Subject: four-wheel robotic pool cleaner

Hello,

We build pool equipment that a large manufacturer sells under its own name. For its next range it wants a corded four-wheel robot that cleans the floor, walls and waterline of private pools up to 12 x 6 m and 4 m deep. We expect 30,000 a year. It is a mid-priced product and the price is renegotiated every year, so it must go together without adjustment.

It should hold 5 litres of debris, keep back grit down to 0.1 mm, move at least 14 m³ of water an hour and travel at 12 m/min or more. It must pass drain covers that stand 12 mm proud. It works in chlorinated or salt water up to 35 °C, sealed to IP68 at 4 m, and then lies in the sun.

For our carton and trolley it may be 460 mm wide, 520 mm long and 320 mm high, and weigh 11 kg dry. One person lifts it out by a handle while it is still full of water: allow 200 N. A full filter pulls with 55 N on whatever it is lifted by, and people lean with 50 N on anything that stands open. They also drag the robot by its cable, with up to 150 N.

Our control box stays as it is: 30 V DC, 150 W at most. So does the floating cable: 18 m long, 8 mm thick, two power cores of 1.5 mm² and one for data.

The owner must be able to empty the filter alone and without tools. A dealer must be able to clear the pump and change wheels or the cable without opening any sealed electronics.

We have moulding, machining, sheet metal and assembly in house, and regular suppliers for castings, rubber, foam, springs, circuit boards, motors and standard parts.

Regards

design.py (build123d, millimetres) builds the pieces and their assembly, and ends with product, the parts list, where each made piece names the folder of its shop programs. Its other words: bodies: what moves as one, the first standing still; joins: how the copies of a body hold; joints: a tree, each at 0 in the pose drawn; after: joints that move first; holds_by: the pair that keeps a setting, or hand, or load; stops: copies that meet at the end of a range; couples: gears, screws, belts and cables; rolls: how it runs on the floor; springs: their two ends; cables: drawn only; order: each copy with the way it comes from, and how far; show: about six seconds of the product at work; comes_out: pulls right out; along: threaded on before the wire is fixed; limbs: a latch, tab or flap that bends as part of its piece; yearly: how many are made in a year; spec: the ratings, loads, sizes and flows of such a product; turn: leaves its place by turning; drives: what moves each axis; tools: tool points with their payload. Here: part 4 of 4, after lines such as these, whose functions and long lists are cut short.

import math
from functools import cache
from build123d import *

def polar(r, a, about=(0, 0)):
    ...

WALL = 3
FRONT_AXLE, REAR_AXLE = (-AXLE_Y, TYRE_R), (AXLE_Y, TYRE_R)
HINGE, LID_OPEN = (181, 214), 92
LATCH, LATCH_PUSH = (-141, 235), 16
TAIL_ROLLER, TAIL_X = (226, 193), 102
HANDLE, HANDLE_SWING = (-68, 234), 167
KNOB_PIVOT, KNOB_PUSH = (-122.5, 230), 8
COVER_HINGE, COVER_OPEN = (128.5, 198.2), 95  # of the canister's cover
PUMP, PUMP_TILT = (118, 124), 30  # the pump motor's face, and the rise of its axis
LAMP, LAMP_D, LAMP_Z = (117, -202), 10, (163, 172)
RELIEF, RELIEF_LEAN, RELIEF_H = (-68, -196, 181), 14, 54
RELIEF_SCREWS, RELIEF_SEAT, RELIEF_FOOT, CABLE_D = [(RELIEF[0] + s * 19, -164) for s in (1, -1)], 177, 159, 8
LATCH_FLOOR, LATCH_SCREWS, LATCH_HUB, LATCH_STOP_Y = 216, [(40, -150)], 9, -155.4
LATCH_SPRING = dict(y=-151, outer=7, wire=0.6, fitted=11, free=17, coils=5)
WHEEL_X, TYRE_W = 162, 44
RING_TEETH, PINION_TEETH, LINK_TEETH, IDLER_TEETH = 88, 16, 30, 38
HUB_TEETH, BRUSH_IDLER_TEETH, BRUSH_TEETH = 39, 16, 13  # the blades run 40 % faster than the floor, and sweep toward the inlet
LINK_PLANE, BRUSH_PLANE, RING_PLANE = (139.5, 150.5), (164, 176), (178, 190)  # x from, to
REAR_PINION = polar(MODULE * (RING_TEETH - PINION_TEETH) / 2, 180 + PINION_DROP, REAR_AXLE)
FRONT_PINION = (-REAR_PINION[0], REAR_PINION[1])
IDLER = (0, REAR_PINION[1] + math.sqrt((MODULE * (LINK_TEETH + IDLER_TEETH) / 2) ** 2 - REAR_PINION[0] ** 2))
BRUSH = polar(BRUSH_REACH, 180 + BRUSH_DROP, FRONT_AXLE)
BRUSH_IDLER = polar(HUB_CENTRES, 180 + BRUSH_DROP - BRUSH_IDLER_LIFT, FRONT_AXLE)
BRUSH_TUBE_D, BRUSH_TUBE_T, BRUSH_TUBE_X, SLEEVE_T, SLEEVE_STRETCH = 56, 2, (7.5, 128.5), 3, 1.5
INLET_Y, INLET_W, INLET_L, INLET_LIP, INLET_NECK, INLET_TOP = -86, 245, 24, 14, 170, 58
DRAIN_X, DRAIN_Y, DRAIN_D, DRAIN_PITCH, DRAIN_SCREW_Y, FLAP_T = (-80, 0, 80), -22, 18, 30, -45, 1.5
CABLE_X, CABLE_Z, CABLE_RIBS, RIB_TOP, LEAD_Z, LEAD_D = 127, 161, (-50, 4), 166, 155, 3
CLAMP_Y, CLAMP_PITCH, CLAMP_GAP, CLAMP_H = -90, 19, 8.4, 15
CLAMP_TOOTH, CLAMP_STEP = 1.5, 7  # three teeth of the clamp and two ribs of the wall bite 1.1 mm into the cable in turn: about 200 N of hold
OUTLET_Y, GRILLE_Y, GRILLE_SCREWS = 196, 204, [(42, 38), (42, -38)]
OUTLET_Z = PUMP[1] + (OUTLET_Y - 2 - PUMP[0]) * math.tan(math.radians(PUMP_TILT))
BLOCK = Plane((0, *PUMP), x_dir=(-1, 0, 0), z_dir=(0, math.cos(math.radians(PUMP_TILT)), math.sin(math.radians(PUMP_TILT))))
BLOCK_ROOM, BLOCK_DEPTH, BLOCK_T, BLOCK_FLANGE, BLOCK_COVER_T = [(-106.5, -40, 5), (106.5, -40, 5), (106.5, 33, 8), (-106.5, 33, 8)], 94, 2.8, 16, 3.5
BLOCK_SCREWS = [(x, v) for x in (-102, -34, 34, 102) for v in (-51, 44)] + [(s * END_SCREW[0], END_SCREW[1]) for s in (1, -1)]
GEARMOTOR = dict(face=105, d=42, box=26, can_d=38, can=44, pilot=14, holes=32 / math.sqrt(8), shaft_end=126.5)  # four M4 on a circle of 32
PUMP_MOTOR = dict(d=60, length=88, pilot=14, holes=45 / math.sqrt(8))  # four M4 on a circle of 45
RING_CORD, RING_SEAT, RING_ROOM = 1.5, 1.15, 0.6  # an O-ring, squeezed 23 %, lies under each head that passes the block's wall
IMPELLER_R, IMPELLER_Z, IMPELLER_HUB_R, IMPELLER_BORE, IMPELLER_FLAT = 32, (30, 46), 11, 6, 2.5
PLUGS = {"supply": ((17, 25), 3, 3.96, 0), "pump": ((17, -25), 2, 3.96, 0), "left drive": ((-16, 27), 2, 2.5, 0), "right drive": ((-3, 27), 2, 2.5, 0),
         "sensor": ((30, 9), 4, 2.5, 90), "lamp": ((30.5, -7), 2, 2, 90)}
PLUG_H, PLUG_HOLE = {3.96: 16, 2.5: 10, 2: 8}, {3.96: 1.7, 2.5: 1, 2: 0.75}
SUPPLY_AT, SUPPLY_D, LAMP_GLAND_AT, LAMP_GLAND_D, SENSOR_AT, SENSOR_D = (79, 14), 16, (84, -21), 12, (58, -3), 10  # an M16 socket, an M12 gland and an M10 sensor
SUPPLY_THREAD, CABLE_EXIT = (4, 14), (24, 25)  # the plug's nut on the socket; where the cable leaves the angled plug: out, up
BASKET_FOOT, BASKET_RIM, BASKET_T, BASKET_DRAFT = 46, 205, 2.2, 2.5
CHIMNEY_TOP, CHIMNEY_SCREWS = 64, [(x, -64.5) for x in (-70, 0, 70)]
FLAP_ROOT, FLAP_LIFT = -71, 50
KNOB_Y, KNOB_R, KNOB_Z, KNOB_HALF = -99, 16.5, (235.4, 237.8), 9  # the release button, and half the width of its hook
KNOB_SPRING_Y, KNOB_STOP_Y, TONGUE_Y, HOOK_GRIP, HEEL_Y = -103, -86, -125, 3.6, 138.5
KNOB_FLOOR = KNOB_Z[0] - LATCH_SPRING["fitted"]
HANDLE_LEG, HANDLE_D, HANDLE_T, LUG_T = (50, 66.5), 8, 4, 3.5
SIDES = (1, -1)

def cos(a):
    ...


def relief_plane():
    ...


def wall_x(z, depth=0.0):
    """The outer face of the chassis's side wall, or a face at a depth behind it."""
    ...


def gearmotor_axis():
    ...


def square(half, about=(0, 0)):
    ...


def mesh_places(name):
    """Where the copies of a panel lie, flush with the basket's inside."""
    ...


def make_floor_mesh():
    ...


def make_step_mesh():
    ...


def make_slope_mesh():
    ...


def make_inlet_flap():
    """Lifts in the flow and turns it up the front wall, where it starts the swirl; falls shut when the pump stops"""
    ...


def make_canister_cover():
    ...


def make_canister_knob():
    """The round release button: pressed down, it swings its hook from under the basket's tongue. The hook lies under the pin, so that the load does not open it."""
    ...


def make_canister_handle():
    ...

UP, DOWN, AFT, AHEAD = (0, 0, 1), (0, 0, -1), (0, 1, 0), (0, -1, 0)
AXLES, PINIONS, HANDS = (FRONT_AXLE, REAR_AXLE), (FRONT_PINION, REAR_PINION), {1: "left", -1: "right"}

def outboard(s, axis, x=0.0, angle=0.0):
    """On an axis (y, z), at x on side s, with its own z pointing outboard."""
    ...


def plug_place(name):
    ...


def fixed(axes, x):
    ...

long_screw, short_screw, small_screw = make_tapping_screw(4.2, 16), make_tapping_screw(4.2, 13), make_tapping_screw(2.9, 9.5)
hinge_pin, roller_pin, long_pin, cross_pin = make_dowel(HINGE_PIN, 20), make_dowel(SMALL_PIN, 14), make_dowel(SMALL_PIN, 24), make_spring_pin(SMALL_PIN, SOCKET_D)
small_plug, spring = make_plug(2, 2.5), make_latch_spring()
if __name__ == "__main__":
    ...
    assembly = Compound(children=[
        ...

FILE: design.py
        mesh_places("floor")[0] * make_floor_mesh(),  # Floor mesh-1
        mesh_places("step")[0] * make_step_mesh(),  # Step mesh-1
        mesh_places("slope")[0] * make_slope_mesh(),  # Slope mesh-1
        make_inlet_flap(),  # Inlet flap-1
        *[Pos(x, y, CHIMNEY_TOP + FLAP_T) * small_screw for x, y in CHIMNEY_SCREWS],  # Flap screw
        make_canister_cover(),  # Canister cover-1
        *[place * long_pin for place in fixed([COVER_HINGE], sum(HANDLE_LEG) / 2 - 12)],  # Cover pin
        make_canister_knob(),  # Canister knob-1
        outboard(1, KNOB_PIVOT, -12) * long_pin,  # Knob pin-1
        Pos(0, KNOB_SPRING_Y, KNOB_FLOOR) * spring,  # Latch spring-2
        make_canister_handle(),  # Canister handle-1
        *[place * long_pin for place in fixed([HANDLE], sum(HANDLE_LEG) / 2 - 12)],  # Handle pin
    ])


# ---------------------------------------------------------------- the product

GREY, BLACK, DARK, PALE = "#6f6f6d plastic", "#1d1d1e plastic", "#4a4a4b plastic", "#7d7d7c plastic"
OUT, IN = tuple(BLOCK.z_dir), tuple(-BLOCK.z_dir)  # along the pump's axis
MESHES = ["Side mesh-1", "Side mesh-2", "Front mesh-1", "Floor mesh-1", "Step mesh-1", "Slope mesh-1"]
PLUG_COPIES = ["Supply plug-1", "Pump plug-1", "Lead plug-1", "Lead plug-2", "Lamp plug-1", "Sensor plug-1"]


def made(material, finish, *names, **more):
    return {name: {"folder": name.lower().replace(" ", "_"), "material": material, "finish": finish, **more} for name in names}


def bought(what, *names, **more):
    return {name: {"bought": what, **more} for name in names}


def copies(name, first, last):
    return [f"{name}-{k}" for k in range(first, last + 1)]


def thread(d, pitch, start, end, male=False):
    return {"male": male, "d": d, "pitch": pitch, "from": list(start), "to": list(end)}


def put(names, way=UP, travel=30):
    return {"put": [names] if isinstance(names, str) else names, "from": list(way), "travel": travel}


def both_sides(name, count=1, travel=40, first=1):
    """Copies that go on from the left, then as many from the right."""
    return [put(copies(name, first + k * count, first + k * count + count - 1), (s, 0, 0), travel) for k, s in enumerate(SIDES)]


def hinge(name, axis, x=0.0, on="frame", **more):
    return {"name": name, "type": "hinge", "on": on, "moves": name, "at": [x, *axis], "axis": [1, 0, 0], **more}


def wheel_copies(n):
    return [f"Wheel-{n}", f"Wheel cover-{n}", f"Tyre-{n}", f"Hub cap-{n}", *copies("Wheel bush", 2 * n - 1, 2 * n)]


def drive_train(k, s):
    """Bodies, joints and couples of one side; k is 1 on the left and 2 on the right."""
    hand, fore, aft = HANDS[s], 2 * k - 1, 2 * k
    links = [("rear wheel", REAR_AXLE, WHEEL_X + TYRE_W / 2, wheel_copies(aft)),
             ("drive shaft", REAR_PINION, LINK_PLANE[0], [f"Drive gear-{aft}", f"Drive shaft-{k}", f"Cross pin-{k}", f"Gearmotor shaft-{k}"]),
             ("idler", IDLER, LINK_PLANE[0], [f"Idler-{k}"]),
             ("front pinion", FRONT_PINION, LINK_PLANE[0], [f"Drive gear-{fore}"]),
             ("front wheel", FRONT_AXLE, WHEEL_X + TYRE_W / 2, wheel_copies(fore)),
             ("brush idler", BRUSH_IDLER, BRUSH_PLANE[0], [f"Brush idler-{k}"]),
             ("brush", BRUSH, sum(BRUSH_TUBE_X) / 2, [f"Brush gear-{k}", f"Brush tube-{k}", f"Brush sleeve-{k}", *copies("Brush cap", fore, aft)])]
    ratios = [RING_TEETH / PINION_TEETH, -LINK_TEETH / IDLER_TEETH, -IDLER_TEETH / LINK_TEETH, PINION_TEETH / RING_TEETH,
              -HUB_TEETH / BRUSH_IDLER_TEETH, -BRUSH_IDLER_TEETH / BRUSH_TEETH]
    return ({f"{hand} {name}": parts for name, _, _, parts in links},
            [hinge(f"{hand} {name}", axis, s * x) for name, axis, x, _ in links],
            [{"follows": f"{hand} {b[0]}", "drive": f"{hand} {a[0]}", "ratio": ratio, "between": [b[3][0], a[3][0]]} for a, b, ratio in zip(links, links[1:], ratios)])


def cable(d, finish, *stops):
    """A cable on the frame through (point, direction) stops."""
    return {"d": d, "finish": finish, "through": [["frame", list(point), list(Vector(way).normalized())] for point, way in stops]}


def block_stops(*stops):
    return [(BLOCK.from_local_coords(point), BLOCK.from_local_coords(way) - BLOCK.origin) for point, way in stops]


def pole(name, k):
    """Where a lead enters its plug, in the block's frame."""
    _, poles, pitch, _ = PLUGS[name]
    return tuple(BLOCK.to_local_coords((plug_place(name) * Pos((k - (poles - 1) / 2) * pitch, 0, PLUG_H[pitch])).position)), UP


def motor_leads():
    """Each gearmotor's leads hang in a loop beside it, so that they are plugged in with the cover 120 mm off."""
    leads, (axis_y, axis_z), g = [], gearmotor_axis(), GEARMOTOR
    x, z = g["face"] - g["box"] - g["can"] + 4.5, axis_z + g["can_d"] / 2 + 3
    for k, colour in enumerate(("red rubber", "black rubber")):
        y, apart = axis_y - 6 + 12 * k, 2 * k
        loop = lambda s: [((s * x, y, z), UP), ((s * (x + 4 + apart), y + 12, z + 9 - apart), (0.2 * s, 1, 0)), ((s * (x + 12 + apart), 14 + apart, z - 8), DOWN),
                          ((s * (x + 32), 14 + apart, z - 38 + apart), (s, 0, 0)), ((s * (x + 52 - apart), 14 + apart, z - 8), UP), ((s * (x + 50 - apart), -8, z + 9 + apart), (0, -1, 0))]
        leads.append(cable(1.6, colour, *block_stops(*loop(-1), pole("left drive", k))))
        leads.append(cable(1.6, colour, *block_stops(*loop(1), ((x + 20, -30, z + 9 + apart), (-1, -0.2, 0)), ((0, -35, z + 10 + apart), (-1, 0, 0)),
                                                     ((-48, -35, z + 10 + apart), (-1, 0, 0)), pole("right drive", k))))
        tag = polar(PUMP_MOTOR["d"] / 2 + 3, (150, 132)[k])
        leads.append(cable(2, colour, *block_stops(((*tag, 7 - PUMP_MOTOR["length"]), UP), ((*tag, -62), UP), pole("pump", k))))
    for k, colour in enumerate(("red rubber", "black rubber", "blue rubber")):
        x, y = polar(2, 120 * k, SUPPLY_AT)
        leads.append(cable(2, colour, *block_stops(((x, y, BLOCK_COVER_T - 8), DOWN), ((x - 10, y - 14, -22 - 2.5 * k), (-0.6, -1, -0.3)), ((30, -34, -27 - 2.5 * k), (-1, -0.2, 0)),
                                                   ((-30, -35, -30 - 2.5 * k), (-1, 0, -0.2)), pole("supply", k))))
    leads.append(cable(2.4, "grey rubber", *block_stops(((*SENSOR_AT, -8.5), DOWN), ((48, -20, -19), (-0.5, -1, 0)), ((0, -35, -19), (-1, 0, 0)), ((-29, -25, -27), (-0.6, 1, -0.4)), pole("sensor", 1.5))))
    return leads


def supply_cable():
    relief, bend, clamp = relief_plane(), 3 * CABLE_D + 1, -wall_x(CABLE_Z, WALL + CLAMP_GAP / 2)
    foot, turn_y = relief.from_local_coords((0, 0, -3)), CLAMP_Y - 2 * CLAMP_STEP - 2 * bend - 1
    boot = BLOCK.from_local_coords((SUPPLY_AT[0] + CABLE_EXIT[0], SUPPLY_AT[1], BLOCK_COVER_T + CABLE_EXIT[1]))
    return cable(CABLE_D, "#9a968c rubber", (relief.from_local_coords((0, 0, RELIEF_H - 6)), -relief.z_dir), (foot, -relief.z_dir),
                 ((RELIEF[0], foot.Y + bend * cos(RELIEF_LEAN), CABLE_Z), AFT), ((RELIEF[0], turn_y, CABLE_Z), AFT),
                 ((RELIEF[0] - bend, turn_y + bend, CABLE_Z), (-1, 0, 0)), ((clamp + bend, turn_y + bend, CABLE_Z), (-1, 0, 0)),
                 ((clamp, turn_y + 2 * bend, CABLE_Z), AFT), ((clamp, CLAMP_Y + 2 * CLAMP_STEP, CABLE_Z), AFT), *(((-CABLE_X, y, CABLE_Z), AFT) for y in CABLE_RIBS),
                 ((boot.X - bend, boot.Y - bend, boot.Z), AFT), (boot, (1, 0, 0)), (boot + Vector(10, 0, 0), (1, 0, 0)))


def lamp_cable():
    x, y = LAMP_GLAND_AT
    return cable(LEAD_D, "black rubber", ((LAMP[0], LAMP[1] + 4.5, LEAD_Z), AFT), ((LAMP[0], -155, LEAD_Z), AFT), ((CABLE_X, -112, CABLE_Z - 2), AFT),
                 *(((CABLE_X, v, CABLE_Z - 2), AFT) for v in CABLE_RIBS), ((CABLE_X, 120, CABLE_Z - 6), (0, 1, -0.3)),
                 *block_stops(((-105, -20, 26), (1, -1, -0.2)), ((-50, -52, 18), (1, -0.3, 0)), ((0, -57, 16), (1, 0, 0)), ((42, -49, 21), (1, 0.5, 0.3)),
                              ((x - 11, y - 4, 38), (1, 0.4, 0)), ((x, y, 26), DOWN), ((x, y, -5), DOWN), ((68, -27, -15), (-1, -0.3, 0)), ((0, -35, -14.5), (-1, 0, 0)),
                              ((-24, -30, -22), (-0.5, 0.6, -1)), ((-36, -12, -33), (-0.2, 1, 0)), pole("lamp", 0.5)))


TRAINS = [drive_train(k, s) for k, s in enumerate(SIDES, 1)]
LID_COPIES = ["Lid-1", "Window-1", "Lid liner-1", "Float-1", "Float holder-1", "Latch frame-1", "Latch spring-1", "Latch pin-1", *copies("Hinge arm", 1, 2),
              *copies("Liner screw", 1, 4), *copies("Float screw", 1, 2), *copies("Arm screw", 1, 4), *copies("Latch screw", 1, 2)]
LID_UP, CANISTER_LIFT = {"latch": LATCH_PUSH, "lid": -LID_OPEN}, 230
STEEL = dict(material="stainless steel 316", finish="stainless steel")
GEARMOTOR_NAME = "brushed DC gear motor 24 V 20 W, 30:1, 42 mm, 132 rpm, 0.6 N m"
PUMP_NAME = "brushed DC motor 24 V 75 W, 60 mm, 2800 rpm, 0.25 N m"

product = {
    "name": "Four-wheel robotic pool cleaner",
    "yearly": 30000,
    "pieces": {
        **made("ASA", GREY, "Shell", "Bezel", "Blank panel", "Lid", "Left side cover", "Right side cover"),
        **made("ABS", GREY, "Chassis"),
        **made("PC", "clear", "Window", "Lens"),
        **made("ABS", DARK, "Outlet grille", "Flow guide", "Nozzle", "Deck"),
        **made("ABS", "#333334 plastic", "Lid liner", "Wheel"),
        **made("ABS", BLACK, "Wheel cover", "Brush cap"),
        **made("PP", BLACK, "Hub cap"),
        **made("PP", PALE, "Basket", "Canister cover", "Canister handle", "Float holder"),
        **made("acetal (POM)", PALE, "Canister knob"),
        **made("PP-GF30", GREY, "Brush support"),
        **made("PP-GF30", BLACK, "Hinge arm", "Latch frame", "Cable holder", "Cable clamp", "Left tail bracket", "Right tail bracket"),
        **made("PBT-GF30", BLACK, "Motor housing", "Motor cover"),
        **made("PP-GF30", "#e6dcae plastic", "Impeller"),
        **made("acetal (POM)", GREY, "Latch button"),
        **made("acetal (POM)", BLACK, "Tail roller", "Brush gear"),
        **made("acetal (POM)", "white plastic", "Drive gear", "Idler", "Brush idler", "Wheel bush"),  # nylon would swell in the water and jam
        **made("TPE", "black rubber", "Tyre"),
        **made("TPU", "black rubber", "Strain relief"),
        **made("rubber EPDM", "#8a8787 rubber", "Brush sleeve"),
        **made("rubber EPDM", "black rubber", "Drain flap", "Inlet flap"),
        **made("PVC", DARK, "Brush tube"),
        **made("foam", "#b4b4b6 plastic", "Float", "Bow float", "Stern float", "Side float"),  # closed-cell, 50 g a litre
        **made("foam", "black rubber", "Inlet gasket", "Outlet gasket", "Duct gasket", "Cable gasket"),  # self-adhesive closed-cell EPDM sponge
        **made("fabric", "white plastic", "Side mesh", "Front mesh", "Floor mesh", "Step mesh", "Slope mesh"),
        **made("stainless steel 316", "stainless steel", "Stub axle", "Drive shaft", "Brush rod"),
        **made("stainless steel 304", "stainless steel", "Latch spring"),  # 316 would suit pool water better, but the coiler has only 304
        **made("FR4", "green", "Board"),
        **bought("TAPPING 4.2x16", "Side screw", "Shell screw", "Bezel screw", "Clamp screw", "Float screw", "Housing screw", "Mount screw", "Guide screw", **STEEL),
        **bought("TAPPING 4.2x13", "Grille screw", "Holder screw", "Bracket screw", "Liner screw", "Idler screw", "Support screw", **STEEL),
        **bought("TAPPING 4.2x19", "Arm screw", **STEEL),
        **bought("TAPPING 2.9x9.5", "Drain screw", "Latch screw", "Board screw", "Flap screw", **STEEL),
        **bought("ISO7045 M5x12 with locking patch", "Axle screw", **STEEL),
        **bought("flanged button screw ISO 7380-2, M4 x 12, with locking patch", "Motor screw", threads=[thread(4, 0.7, (0, 0, -12), (0, 0, -1.4), True)], **STEEL),
        **bought("ISO7045 M4x10 with locking patch", "Rod screw", **STEEL),
        **bought("large washer ISO 7093, 5.3 x 15 x 1.2", "Axle washer", **STEEL),
        **bought("large washer ISO 7093, 4.3 x 12 x 1", "Rod washer", "Idler washer", **STEEL),
        **{name: {"bought": f"O-ring {bore} x {RING_CORD} EPDM", "material": "rubber EPDM", "finish": "black rubber"}
           for name, bore in (("Screw O-ring", 4), ("Socket O-ring", SUPPLY_D), ("Gland O-ring", LAMP_GLAND_D), ("Sensor O-ring", SENSOR_D))},
        **bought("self-adhesive closed-cell EPDM sponge strip 3 x 2", "Deck seal", material="foam", finish="black rubber", grams=1),
        **bought("ISO7040 M6", "Impeller nut", **STEEL),
        **bought("knurled pin 5 x 20", "Hinge pin", **STEEL),
        **bought("knurled pin 3 x 14", "Roller pin", **STEEL),
        **bought("knurled pin 3 x 24", "Latch pin", "Handle pin", "Cover pin", "Knob pin", **STEEL),
        **bought("spring pin ISO 8752, 3 x 14", "Cross pin", **STEEL),
        **bought(GEARMOTOR_NAME, "Gearmotor", finish="zinc steel", grams=440, threads=[thread(4, 0.7, (x, y, 0), (x, y, -9)) for x, y in square(GEARMOTOR["holes"])]),
        **bought(GEARMOTOR_NAME, "Gearmotor shaft", grams=15, **STEEL),
        **bought(PUMP_NAME, "Pump motor", finish="blackened steel", grams=1050, threads=[thread(4, 0.7, (x, y, 0), (x, y, -10)) for x, y in square(PUMP_MOTOR["holes"])]),
        **bought(PUMP_NAME, "Pump shaft", grams=50, threads=[thread(6, 1, (0, 0, IMPELLER_Z[1] + 9.6), (0, 0, IMPELLER_Z[1] - 2), True)], **STEEL),
        **bought("twin-lip shaft seal 8 x 16 x 7 FKM", "Shaft seal", material="rubber FKM", finish="black rubber", grams=2),

        **bought("O-ring 180 x 2.5 EPDM", "Housing O-ring", material="rubber EPDM", finish="black rubber", grams=3),
        **bought("potted panel socket M16 x 1.5, 3 poles 10 A, keyed, IP68", "Supply socket", material="PA6", finish=BLACK, grams=9,
                 threads=[thread(SUPPLY_D, 1.5, (0, 0, -8), (0, 0, -1), True), thread(SUPPLY_D, 1.5, (0, 0, SUPPLY_THREAD[1]), (0, 0, 3), True)]),
        **bought("moulded angle plug with nut M16 x 1.5, 3 poles 10 A, keyed, IP68", "Cable plug", material="PA6", finish=BLACK, grams=12,
                 threads=[thread(SUPPLY_D, 1.5, *((0, 0, z) for z in SUPPLY_THREAD))]),
        **bought("flanged cable gland M12 x 1.5, IP68, for 2 to 5 mm", "Lamp gland", material="PA6", finish=BLACK, grams=4, threads=[thread(LAMP_GLAND_D, 1.5, (0, 0, -8), (0, 0, -1), True)]),
        **bought("gland lock nut M16 x 1.5", "Socket nut", material="PA6", finish=BLACK, grams=1, threads=[thread(SUPPLY_D, 1.5, (0, 0, 0), (0, 0, 4))]),
        **bought("gland lock nut M12 x 1.5", "Lamp gland nut", material="PA6", finish=BLACK, grams=1, threads=[thread(LAMP_GLAND_D, 1.5, (0, 0, 0), (0, 0, 4))]),
        **bought("sealed pressure sensor 2 bar, 3.3 V I2C, M10 x 1", "Pressure sensor", grams=12, threads=[thread(SENSOR_D, 1, (0, 0, -12), (0, 0, -1), True)], **STEEL),
        **bought("ISO4035 M10x1", "Sensor nut", **STEEL),
        **bought("potted LED lamp 3 V 20 mA IP68, with sealed plug", "Status lamp", material="PC", finish="#4aa3ff plastic", grams=3),
        **bought("connector JST VH 3 poles 10 A, header and plug", "Supply plug", material="PA6", finish="white plastic", grams=2),
        **bought("connector JST VH 2 poles 10 A, header and plug", "Pump plug", material="PA6", finish="white plastic", grams=2),
        **bought("connector JST XH 2 poles 3 A, header and plug", "Lead plug", material="PA6", finish="white plastic", grams=1),
        **bought("connector JST PH 2 poles 2 A, header and plug", "Lamp plug", material="PA6", finish="white plastic", grams=1),
        **bought("connector JST XH 4 poles 3 A, header and plug", "Sensor plug", material="PA6", finish="white plastic", grams=1),
        **bought("self-adhesive silica gel sachet 10 g", "Desiccant", material="card", finish="#c9a26b paint", grams=10),
    },
    "bodies": {
        "frame": ["Chassis-1"],
        **TRAINS[0][0], **TRAINS[1][0],
        "impeller": ["Impeller-1", "Pump shaft-1", "Impeller nut-1"],
        "lid": LID_COPIES,
        "latch": ["Latch button-1"],
        "canister": ["Basket-1", *MESHES, "Inlet flap-1", *copies("Flap screw", 1, 3)],
        "canister cover": ["Canister cover-1", "Knob pin-1", "Latch spring-2", *copies("Handle pin", 1, 2), *copies("Cover pin", 1, 2)],
        "knob": ["Canister knob-1"],
        "handle": ["Canister handle-1"],
        "left tail roller": ["Tail roller-1"],
        "right tail roller": ["Tail roller-2"],
    },
    "joins": [
        ["Window-1", "Lid-1", "glue"], ["Lens-1", "Bezel-1", "glue"], ["Blank panel-1", "Bezel-1", "glue"], ["Status lamp-1", "Bezel-1", "glue"],
        ["Latch pin-1", "Latch frame-1", "press"], ["Desiccant-1", "Motor housing-1", "glue"],
        ["Shaft seal-1", "Motor housing-1", "press"], ["Shaft seal-2", "Motor housing-1", "press"], ["Shaft seal-3", "Motor cover-1", "press"],
        *([seal, "Chassis-1", "glue"] for seal in ("Deck seal-1", "Inlet gasket-1", "Outlet gasket-1")),
        *([seal, "Deck-1", "glue"] for seal in ("Duct gasket-1", "Cable gasket-1")),
        *([f"Stub axle-{n}", "Chassis-1", "press"] for n in range(1, 5)),
        *([mesh, "Basket-1", "overmould"] for mesh in MESHES),
        *([plug, "Board-1", "solder"] for plug in PLUG_COPIES),
        *([f"{pin}-{k}", f"{hand} tail bracket-1", "press"] for k, hand in ((1, "Left"), (2, "Right")) for pin in ("Hinge pin", "Roller pin")),
        *([f"Cross pin-{k}", f"Gearmotor shaft-{k}", "press"] for k in (1, 2)),
        *([pin, "Canister cover-1", "press"] for pin in ("Knob pin-1", *copies("Handle pin", 1, 2), *copies("Cover pin", 1, 2))),
        *([f"{end} float-{k}", base, "glue"] for k in (1, 2) for end, base in (("Bow", "Chassis-1"), ("Stern", "Chassis-1"), ("Side", "Deck-1"))),
        # Sleeves and tyres are stretched on, and are drawn unstretched where "press" holds them
        *([f"Brush sleeve-{k}", f"Brush tube-{k}", "press"] for k in (1, 2)),
        *([f"Brush cap-{n}", f"Brush tube-{(n + 1) // 2}", "glue"] for n in range(1, 5)),
        *([f"Wheel bush-{n}", f"Wheel-{(n + 1) // 2}", "press"] for n in range(1, 9)),
        *([f"{a}-{n}", f"{b}-{n}", how] for n in range(1, 5) for a, b, how in (("Wheel cover", "Wheel", "weld"), ("Tyre", "Wheel", "press"), ("Hub cap", "Wheel cover", "snap"))),
    ],
    "joints": [
        *TRAINS[0][1], *TRAINS[1][1],
        {"name": "impeller", "type": "hinge", "on": "frame", "moves": "impeller", "at": [0, *PUMP], "axis": OUT},
        hinge("lid", HINGE, range=[-LID_OPEN, 0], after={"latch": LATCH_PUSH}, holds_by=["Latch button-1", "Shell-1"]),
        hinge("latch", LATCH, on="lid", range=[0, LATCH_PUSH]),
        {"name": "canister", "type": "slide", "on": "frame", "moves": "canister", "at": [0, 0, BASKET_FOOT], "axis": UP, "range": [0, CANISTER_LIFT],
         "after": LID_UP, "comes_out": True, "holds_by": "hand"},
        hinge("canister cover", COVER_HINGE, on="canister", range=[-COVER_OPEN, 0], after={**LID_UP, "canister": CANISTER_LIFT, "knob": -KNOB_PUSH},
              holds_by=["Canister knob-1", "Basket-1"]),
        hinge("knob", KNOB_PIVOT, on="canister cover", range=[-KNOB_PUSH, 0], after=LID_UP),
        hinge("handle", HANDLE, on="canister cover", range=[0, HANDLE_SWING], after=LID_UP, holds_by="hand"),
        *(hinge(f"{HANDS[s]} tail roller", TAIL_ROLLER, s * TAIL_X) for s in SIDES),
    ],
    "couples": TRAINS[0][2] + TRAINS[1][2],
    "stops": [{"joint": "lid", "at": -LID_OPEN, "between": ["Hinge arm-1", "Shell-1"]},
              {"joint": "latch", "at": LATCH_PUSH, "between": ["Latch button-1", "Latch frame-1"]},
              {"joint": "canister cover", "at": -COVER_OPEN, "between": ["Canister cover-1", "Basket-1"]},
              {"joint": "knob", "at": -KNOB_PUSH, "between": ["Canister knob-1", "Canister cover-1"]},
              {"joint": "handle", "at": HANDLE_SWING, "between": ["Canister handle-1", "Canister cover-1"]}],
    "limbs": [{"name": "inlet flap", "of": "Inlet flap-1", "box": [[-INLET_NECK, INLET_Y - INLET_L, CHIMNEY_TOP - 1], [INLET_NECK, FLAP_ROOT, CHIMNEY_TOP + FLAP_T + 1]],
               "at": [0, FLAP_ROOT, CHIMNEY_TOP + FLAP_T / 2], "axis": [-1, 0, 0], "range": [0, FLAP_LIFT]}],
    "springs": [{"copy": "Latch spring-1", "from": ["lid", [0, LATCH_SPRING["y"], LATCH_FLOOR + 2.5]],
                 "to": ["latch", [0, LATCH_SPRING["y"], LATCH_FLOOR + 2.5 + LATCH_SPRING["fitted"]]]},
                {"copy": "Latch spring-2", "from": ["canister cover", [0, KNOB_SPRING_Y, KNOB_FLOOR]], "to": ["knob", [0, KNOB_SPRING_Y, KNOB_Z[0]]]}],
    # At the wheel: 0.6 N m and 132 rpm of the gearmotor through 88:16, less a tenth for the wet gears.
    "drives": [*({"joint": f"{HANDS[s]} rear wheel", "by": [f"Gearmotor-{k}", f"Gearmotor shaft-{k}"], "rated": 3, "peak": 6, "speed": 144} for k, s in enumerate(SIDES, 1)),
               {"joint": "impeller", "by": ["Pump motor-1", "Pump shaft-1"], "rated": 0.25, "peak": 0.6, "speed": 16800}],
    "tools": [{"on": "Basket-1", "at": [0, -25, 140], "payload_kg": 5}],  # 5 litres of wet debris
    "rolls": {"along": AHEAD, "wheels": [[f"{HANDS[s]} {end} wheel", f"Tyre-{2 * k + n}"] for k, s in enumerate(SIDES) for n, end in ((1, "front"), (2, "rear"))],
              "driven_by": "left rear wheel"},
    # Rails: 30 V, 5 A from the control box, by the floating cable (0.42 ohm in two cores of 1.5 mm2), strain relief, cable clamp, plug and socket to J1 and the fuse F1;
    # 3.3 V, 0.1 A from the converter U1. At work the board takes 3.3 A at 28.6 V; the controller reads the rail and the three shunts, and eases the pump to stay under 4.8 A.
    # Left and right gearmotor: 0.4 A at work, 1 A rated, from the bridges U3 and U4, by two leads each from J3 and J4. The bridges limit at 2 A; their shunts tell a stall.
    # Pump motor: 3 A at work, 4 A rated, from the switch Q1, by two leads from J2; with plus on the red one it turns anticlockwise, seen on its shaft's end.
    # Its shunt tells water from air and a full filter; the comparator U6 ends each pulse at 10 A,
    # which a stalled motor reaches at a third of the duty, with 3.3 A of the rail. The thermistor R20 slows all three motors if the block's air passes 65 C.
    # Pressure sensor: I2C by four cores from J5. Gyroscope and accelerometer: U5, on the board. Status lamp: 3.3 V by two cores from J6, through the lamp gland.
    # The third core of the supply cable carries data. The stop key is on the control box and takes the 30 V away.
    # The supply cable runs on for 18 m to its swivel and the box; here it ends in the strain relief
    "cables": [supply_cable(), lamp_cable(), *motor_leads()],
    "order": [
        {"group": "pump", "steps": [
            put("Motor cover-1"), put("Shaft seal-3", OUT), put(["Sensor O-ring-1", "Socket O-ring-1", "Gland O-ring-1"], OUT),
            put(["Pressure sensor-1", "Supply socket-1", "Lamp gland-1"], OUT), put(["Sensor nut-1", "Socket nut-1", "Lamp gland nut-1"], IN), put(["Pump motor-1", "Pump shaft-1"], IN, 80),
            put(copies("Screw O-ring", 9, 12), OUT, 70), put(copies("Motor screw", 9, 12), OUT, 70),
            {"group": "board", "steps": [put("Board-1"), put(PLUG_COPIES, IN)]}, put("@board", IN, 100), put(copies("Board screw", 1, 4), IN, 100)]},
        {"group": "motor block", "steps": [
            put("Motor housing-1"), *both_sides("Shaft seal"), put("Desiccant-1", OUT, 100),
            *({"put": [f"Gearmotor-{k}", f"Gearmotor shaft-{k}"], "path": [[-25 * s, 0, 0], list(BLOCK.z_dir * 110)]} for k, s in enumerate(SIDES, 1)),
            *both_sides("Screw O-ring", 4), *both_sides("Motor screw", 4), put(copies("Cross pin", 1, 2)), put("Housing O-ring-1", OUT), put("@pump", OUT, 110),
            put(copies("Housing screw", 1, len(BLOCK_SCREWS)), OUT, 70), put("Impeller-1", OUT, 40), put("Impeller nut-1", OUT), put("Flow guide-1", OUT, 50),
            put(copies("Guide screw", 1, 4), OUT, 100)]},
        {"group": "canister", "steps": [
            put(MESHES), put("Basket-1"), put("Inlet flap-1", UP, 160), put(copies("Flap screw", 1, 3), UP, 170),
            {"group": "canister top", "steps": [put("Canister cover-1"), put("Canister handle-1"), *both_sides("Handle pin", travel=60)]}, put("@canister top"),
            *both_sides("Cover pin", travel=60), put("Latch spring-2"), {**put("Canister knob-1", UP, 55), "turn": {"at": [0, *KNOB_PIVOT], "axis": [1, 0, 0], "angle": -KNOB_PUSH}},
            put("Knob pin-1", (1, 0, 0), 130)]},
        {"group": "lid", "steps": [
            put("Lid-1"), put("Window-1", UP, 70),
            {"group": "latch", "steps": [put("Latch frame-1"), put("Latch spring-1"), {"put": ["Latch button-1"], "path": [[0, 0, 3], [0, 2.5, 0], [0, 0, 40]]}, put("Latch pin-1", (1, 0, 0), 60)]},
            put("@latch", DOWN, 60), put(copies("Latch screw", 1, 2), DOWN), put("Lid liner-1", DOWN, 90), put(copies("Liner screw", 1, 4), DOWN, 80),
            {"group": "float", "steps": [put("Float holder-1"), put("Float-1", UP, 40)]}, put("@float", DOWN, 70), put(copies("Float screw", 1, 2), DOWN, 80)]},
        *({"group": f"hinge {k}", "steps": [
            put(f"{HANDS[s].capitalize()} tail bracket-1"), put(f"Hinge arm-{k}"), put(f"Hinge pin-{k}", (s, 0, 0), 50), put(f"Tail roller-{k}", AFT), put(f"Roller pin-{k}", (s, 0, 0))]}
          for k, s in enumerate(SIDES, 1)),
        {"group": "top", "steps": [
            put("Shell-1"), {"group": "bezel", "steps": [put("Bezel-1"), put("Status lamp-1", DOWN, 50), put(["Lens-1", "Blank panel-1"], UP, 60)]},
            put("@bezel", UP, 130), put(copies("Bezel screw", 1, 4), DOWN, 110),
            {"group": "relief", "steps": [put("Cable holder-1"), put("Strain relief-1", relief_plane().z_dir)]}, put("@relief", UP, 100), put(copies("Holder screw", 1, 2), UP, 90),
            put("@hinge 1", DOWN, 170), put("@hinge 2", DOWN, 170), put(copies("Bracket screw", 1, 4), DOWN, 150),
            {"put": ["@lid"], "path": [[0, 2, 0.3], [0, 0, 9], [0, -3.5, 0], [0, 0, 80]]}, put(copies("Arm screw", 1, 4), DOWN, 170)]},
        *({"group": f"wheel {n}", "steps": [
            put(f"Wheel-{n}"), put(f"Wheel bush-{2 * n - 1}", (-s, 0, 0)), put(f"Wheel bush-{2 * n}", (s, 0, 0)), put(f"Wheel cover-{n}", (s, 0, 0)), put(f"Tyre-{n}", (s, 0, 0), 50)]}
          for n, s in ((1, 1), (2, 1), (3, -1), (4, -1))),
        *({"group": f"brush {k}", "steps": [
            put(f"Brush tube-{k}"), put(f"Brush sleeve-{k}", (s, 0, 0), 130), put(f"Brush cap-{2 * k - 1}", (-s, 0, 0)), put(f"Brush cap-{2 * k}", (s, 0, 0))]}
          for k, s in enumerate(SIDES, 1)),
        put("Chassis-1"), put(copies("Drain flap", 1, 3), DOWN), put(copies("Drain screw", 1, 6), DOWN),
        *both_sides("Stub axle", 2), put("Inlet gasket-1", UP, 190), put("Outlet gasket-1", AHEAD, 30),
        put("@motor block", UP, 200), *both_sides("Mount screw", 2, 80), *both_sides("Drive shaft", travel=90),
        put("Nozzle-1", OUT, 80), put("Outlet grille-1", AFT), put(copies("Grille screw", 1, 4), AFT),
        put("Brush support-1", AHEAD, 50), {"put": copies("Support screw", 1, 2), "path": [[0, 20, 0], [0, 0, 120]]},
        *both_sides("Idler", travel=70), *both_sides("Drive gear", 2, 80),
        put(copies("Bow float", 1, 2) + copies("Stern float", 1, 2), UP, 170), put("Deck seal-1", UP, 90),
        {"put": ["Cable plug-1"], "path": [list(BLOCK.z_dir * 14), [0, 0, 90]]}, {"put": ["Cable clamp-1"], "path": [[10, 0, 0], [0, 0, 80]]},
        put(copies("Clamp screw", 1, 2), (-1, 0, 0), 70), put("Deck-1", UP, 100), put(["Duct gasket-1", "Cable gasket-1"], UP, 70), put(copies("Side float", 1, 2), UP, 60),
        put("@canister", UP, 200), put("@top", UP, 160),
        put("Left side cover-1", (1, 0, 0), 70), put("Right side cover-1", (-1, 0, 0), 70), *both_sides("Side screw", 4, 60), put(copies("Shell screw", 1, 6), DOWN, 220),
        *(step for k, s in enumerate(SIDES, 1) for step in (put(f"@brush {k}", AHEAD, 90), put(f"Brush gear-{k}", (s, 0, 0), 80))),
        put("Brush rod-1", (1, 0, 0), 380), *both_sides("Rod washer"), *both_sides("Rod screw", travel=50),
        *both_sides("Brush idler"), *both_sides("Idler washer"), *both_sides("Idler screw"),
        *(put(f"@wheel {n}", (s, 0, 0), 60) for n, s in ((1, 1), (2, 1), (3, -1), (4, -1))),
        *both_sides("Axle washer", 2), *both_sides("Axle screw", 2), *both_sides("Hub cap", 2),
    ],
    "show": [{"move": {"left rear wheel": 180, "right rear wheel": 180, "impeller": 2160, "inlet flap": FLAP_LIFT}, "seconds": 1.8, "steady": True},
             {"move": {"left rear wheel": 0, "right rear wheel": 0, "impeller": 3000, "inlet flap": 0}, "seconds": 1.4, "steady": True},
             {"move": {"latch": LATCH_PUSH}, "seconds": 0.2}, {"move": {"lid": -LID_OPEN}, "seconds": 0.8},
             {"move": {"latch": 0, "handle": 90}, "seconds": 0.3}, {"move": {"canister": CANISTER_LIFT}, "seconds": 0.8},
             {"move": {"handle": 0, "knob": -KNOB_PUSH}, "seconds": 0.3}, {"move": {"canister cover": -70}, "seconds": 0.6}],
    "spec": {"size": [430, 480, 270], "grams": 10000, "volts": 30, "watts": 150, "ip": 68,
             # Lifted out by the bar with its hull full of water; the full canister on its handle; a hand on the open lid.
             "loads": [{"on": "Bezel-1", "newtons": 200, "way": AHEAD, "at": [0, -218, 170]},
                       {"on": "Canister handle-1", "newtons": 55, "way": AFT, "at": [0, -27, HANDLE[1]]}, {"joint": "lid", "newtons": 50}],
             "flows": [{"of": "water", "bar": 0.1, "in": [0, INLET_Y, INLET_LIP + 4], "out": [5, OUTLET_Y, OUTLET_Z + 10], "open": {"inlet flap": FLAP_LIFT}, "bore": 7}]},
}
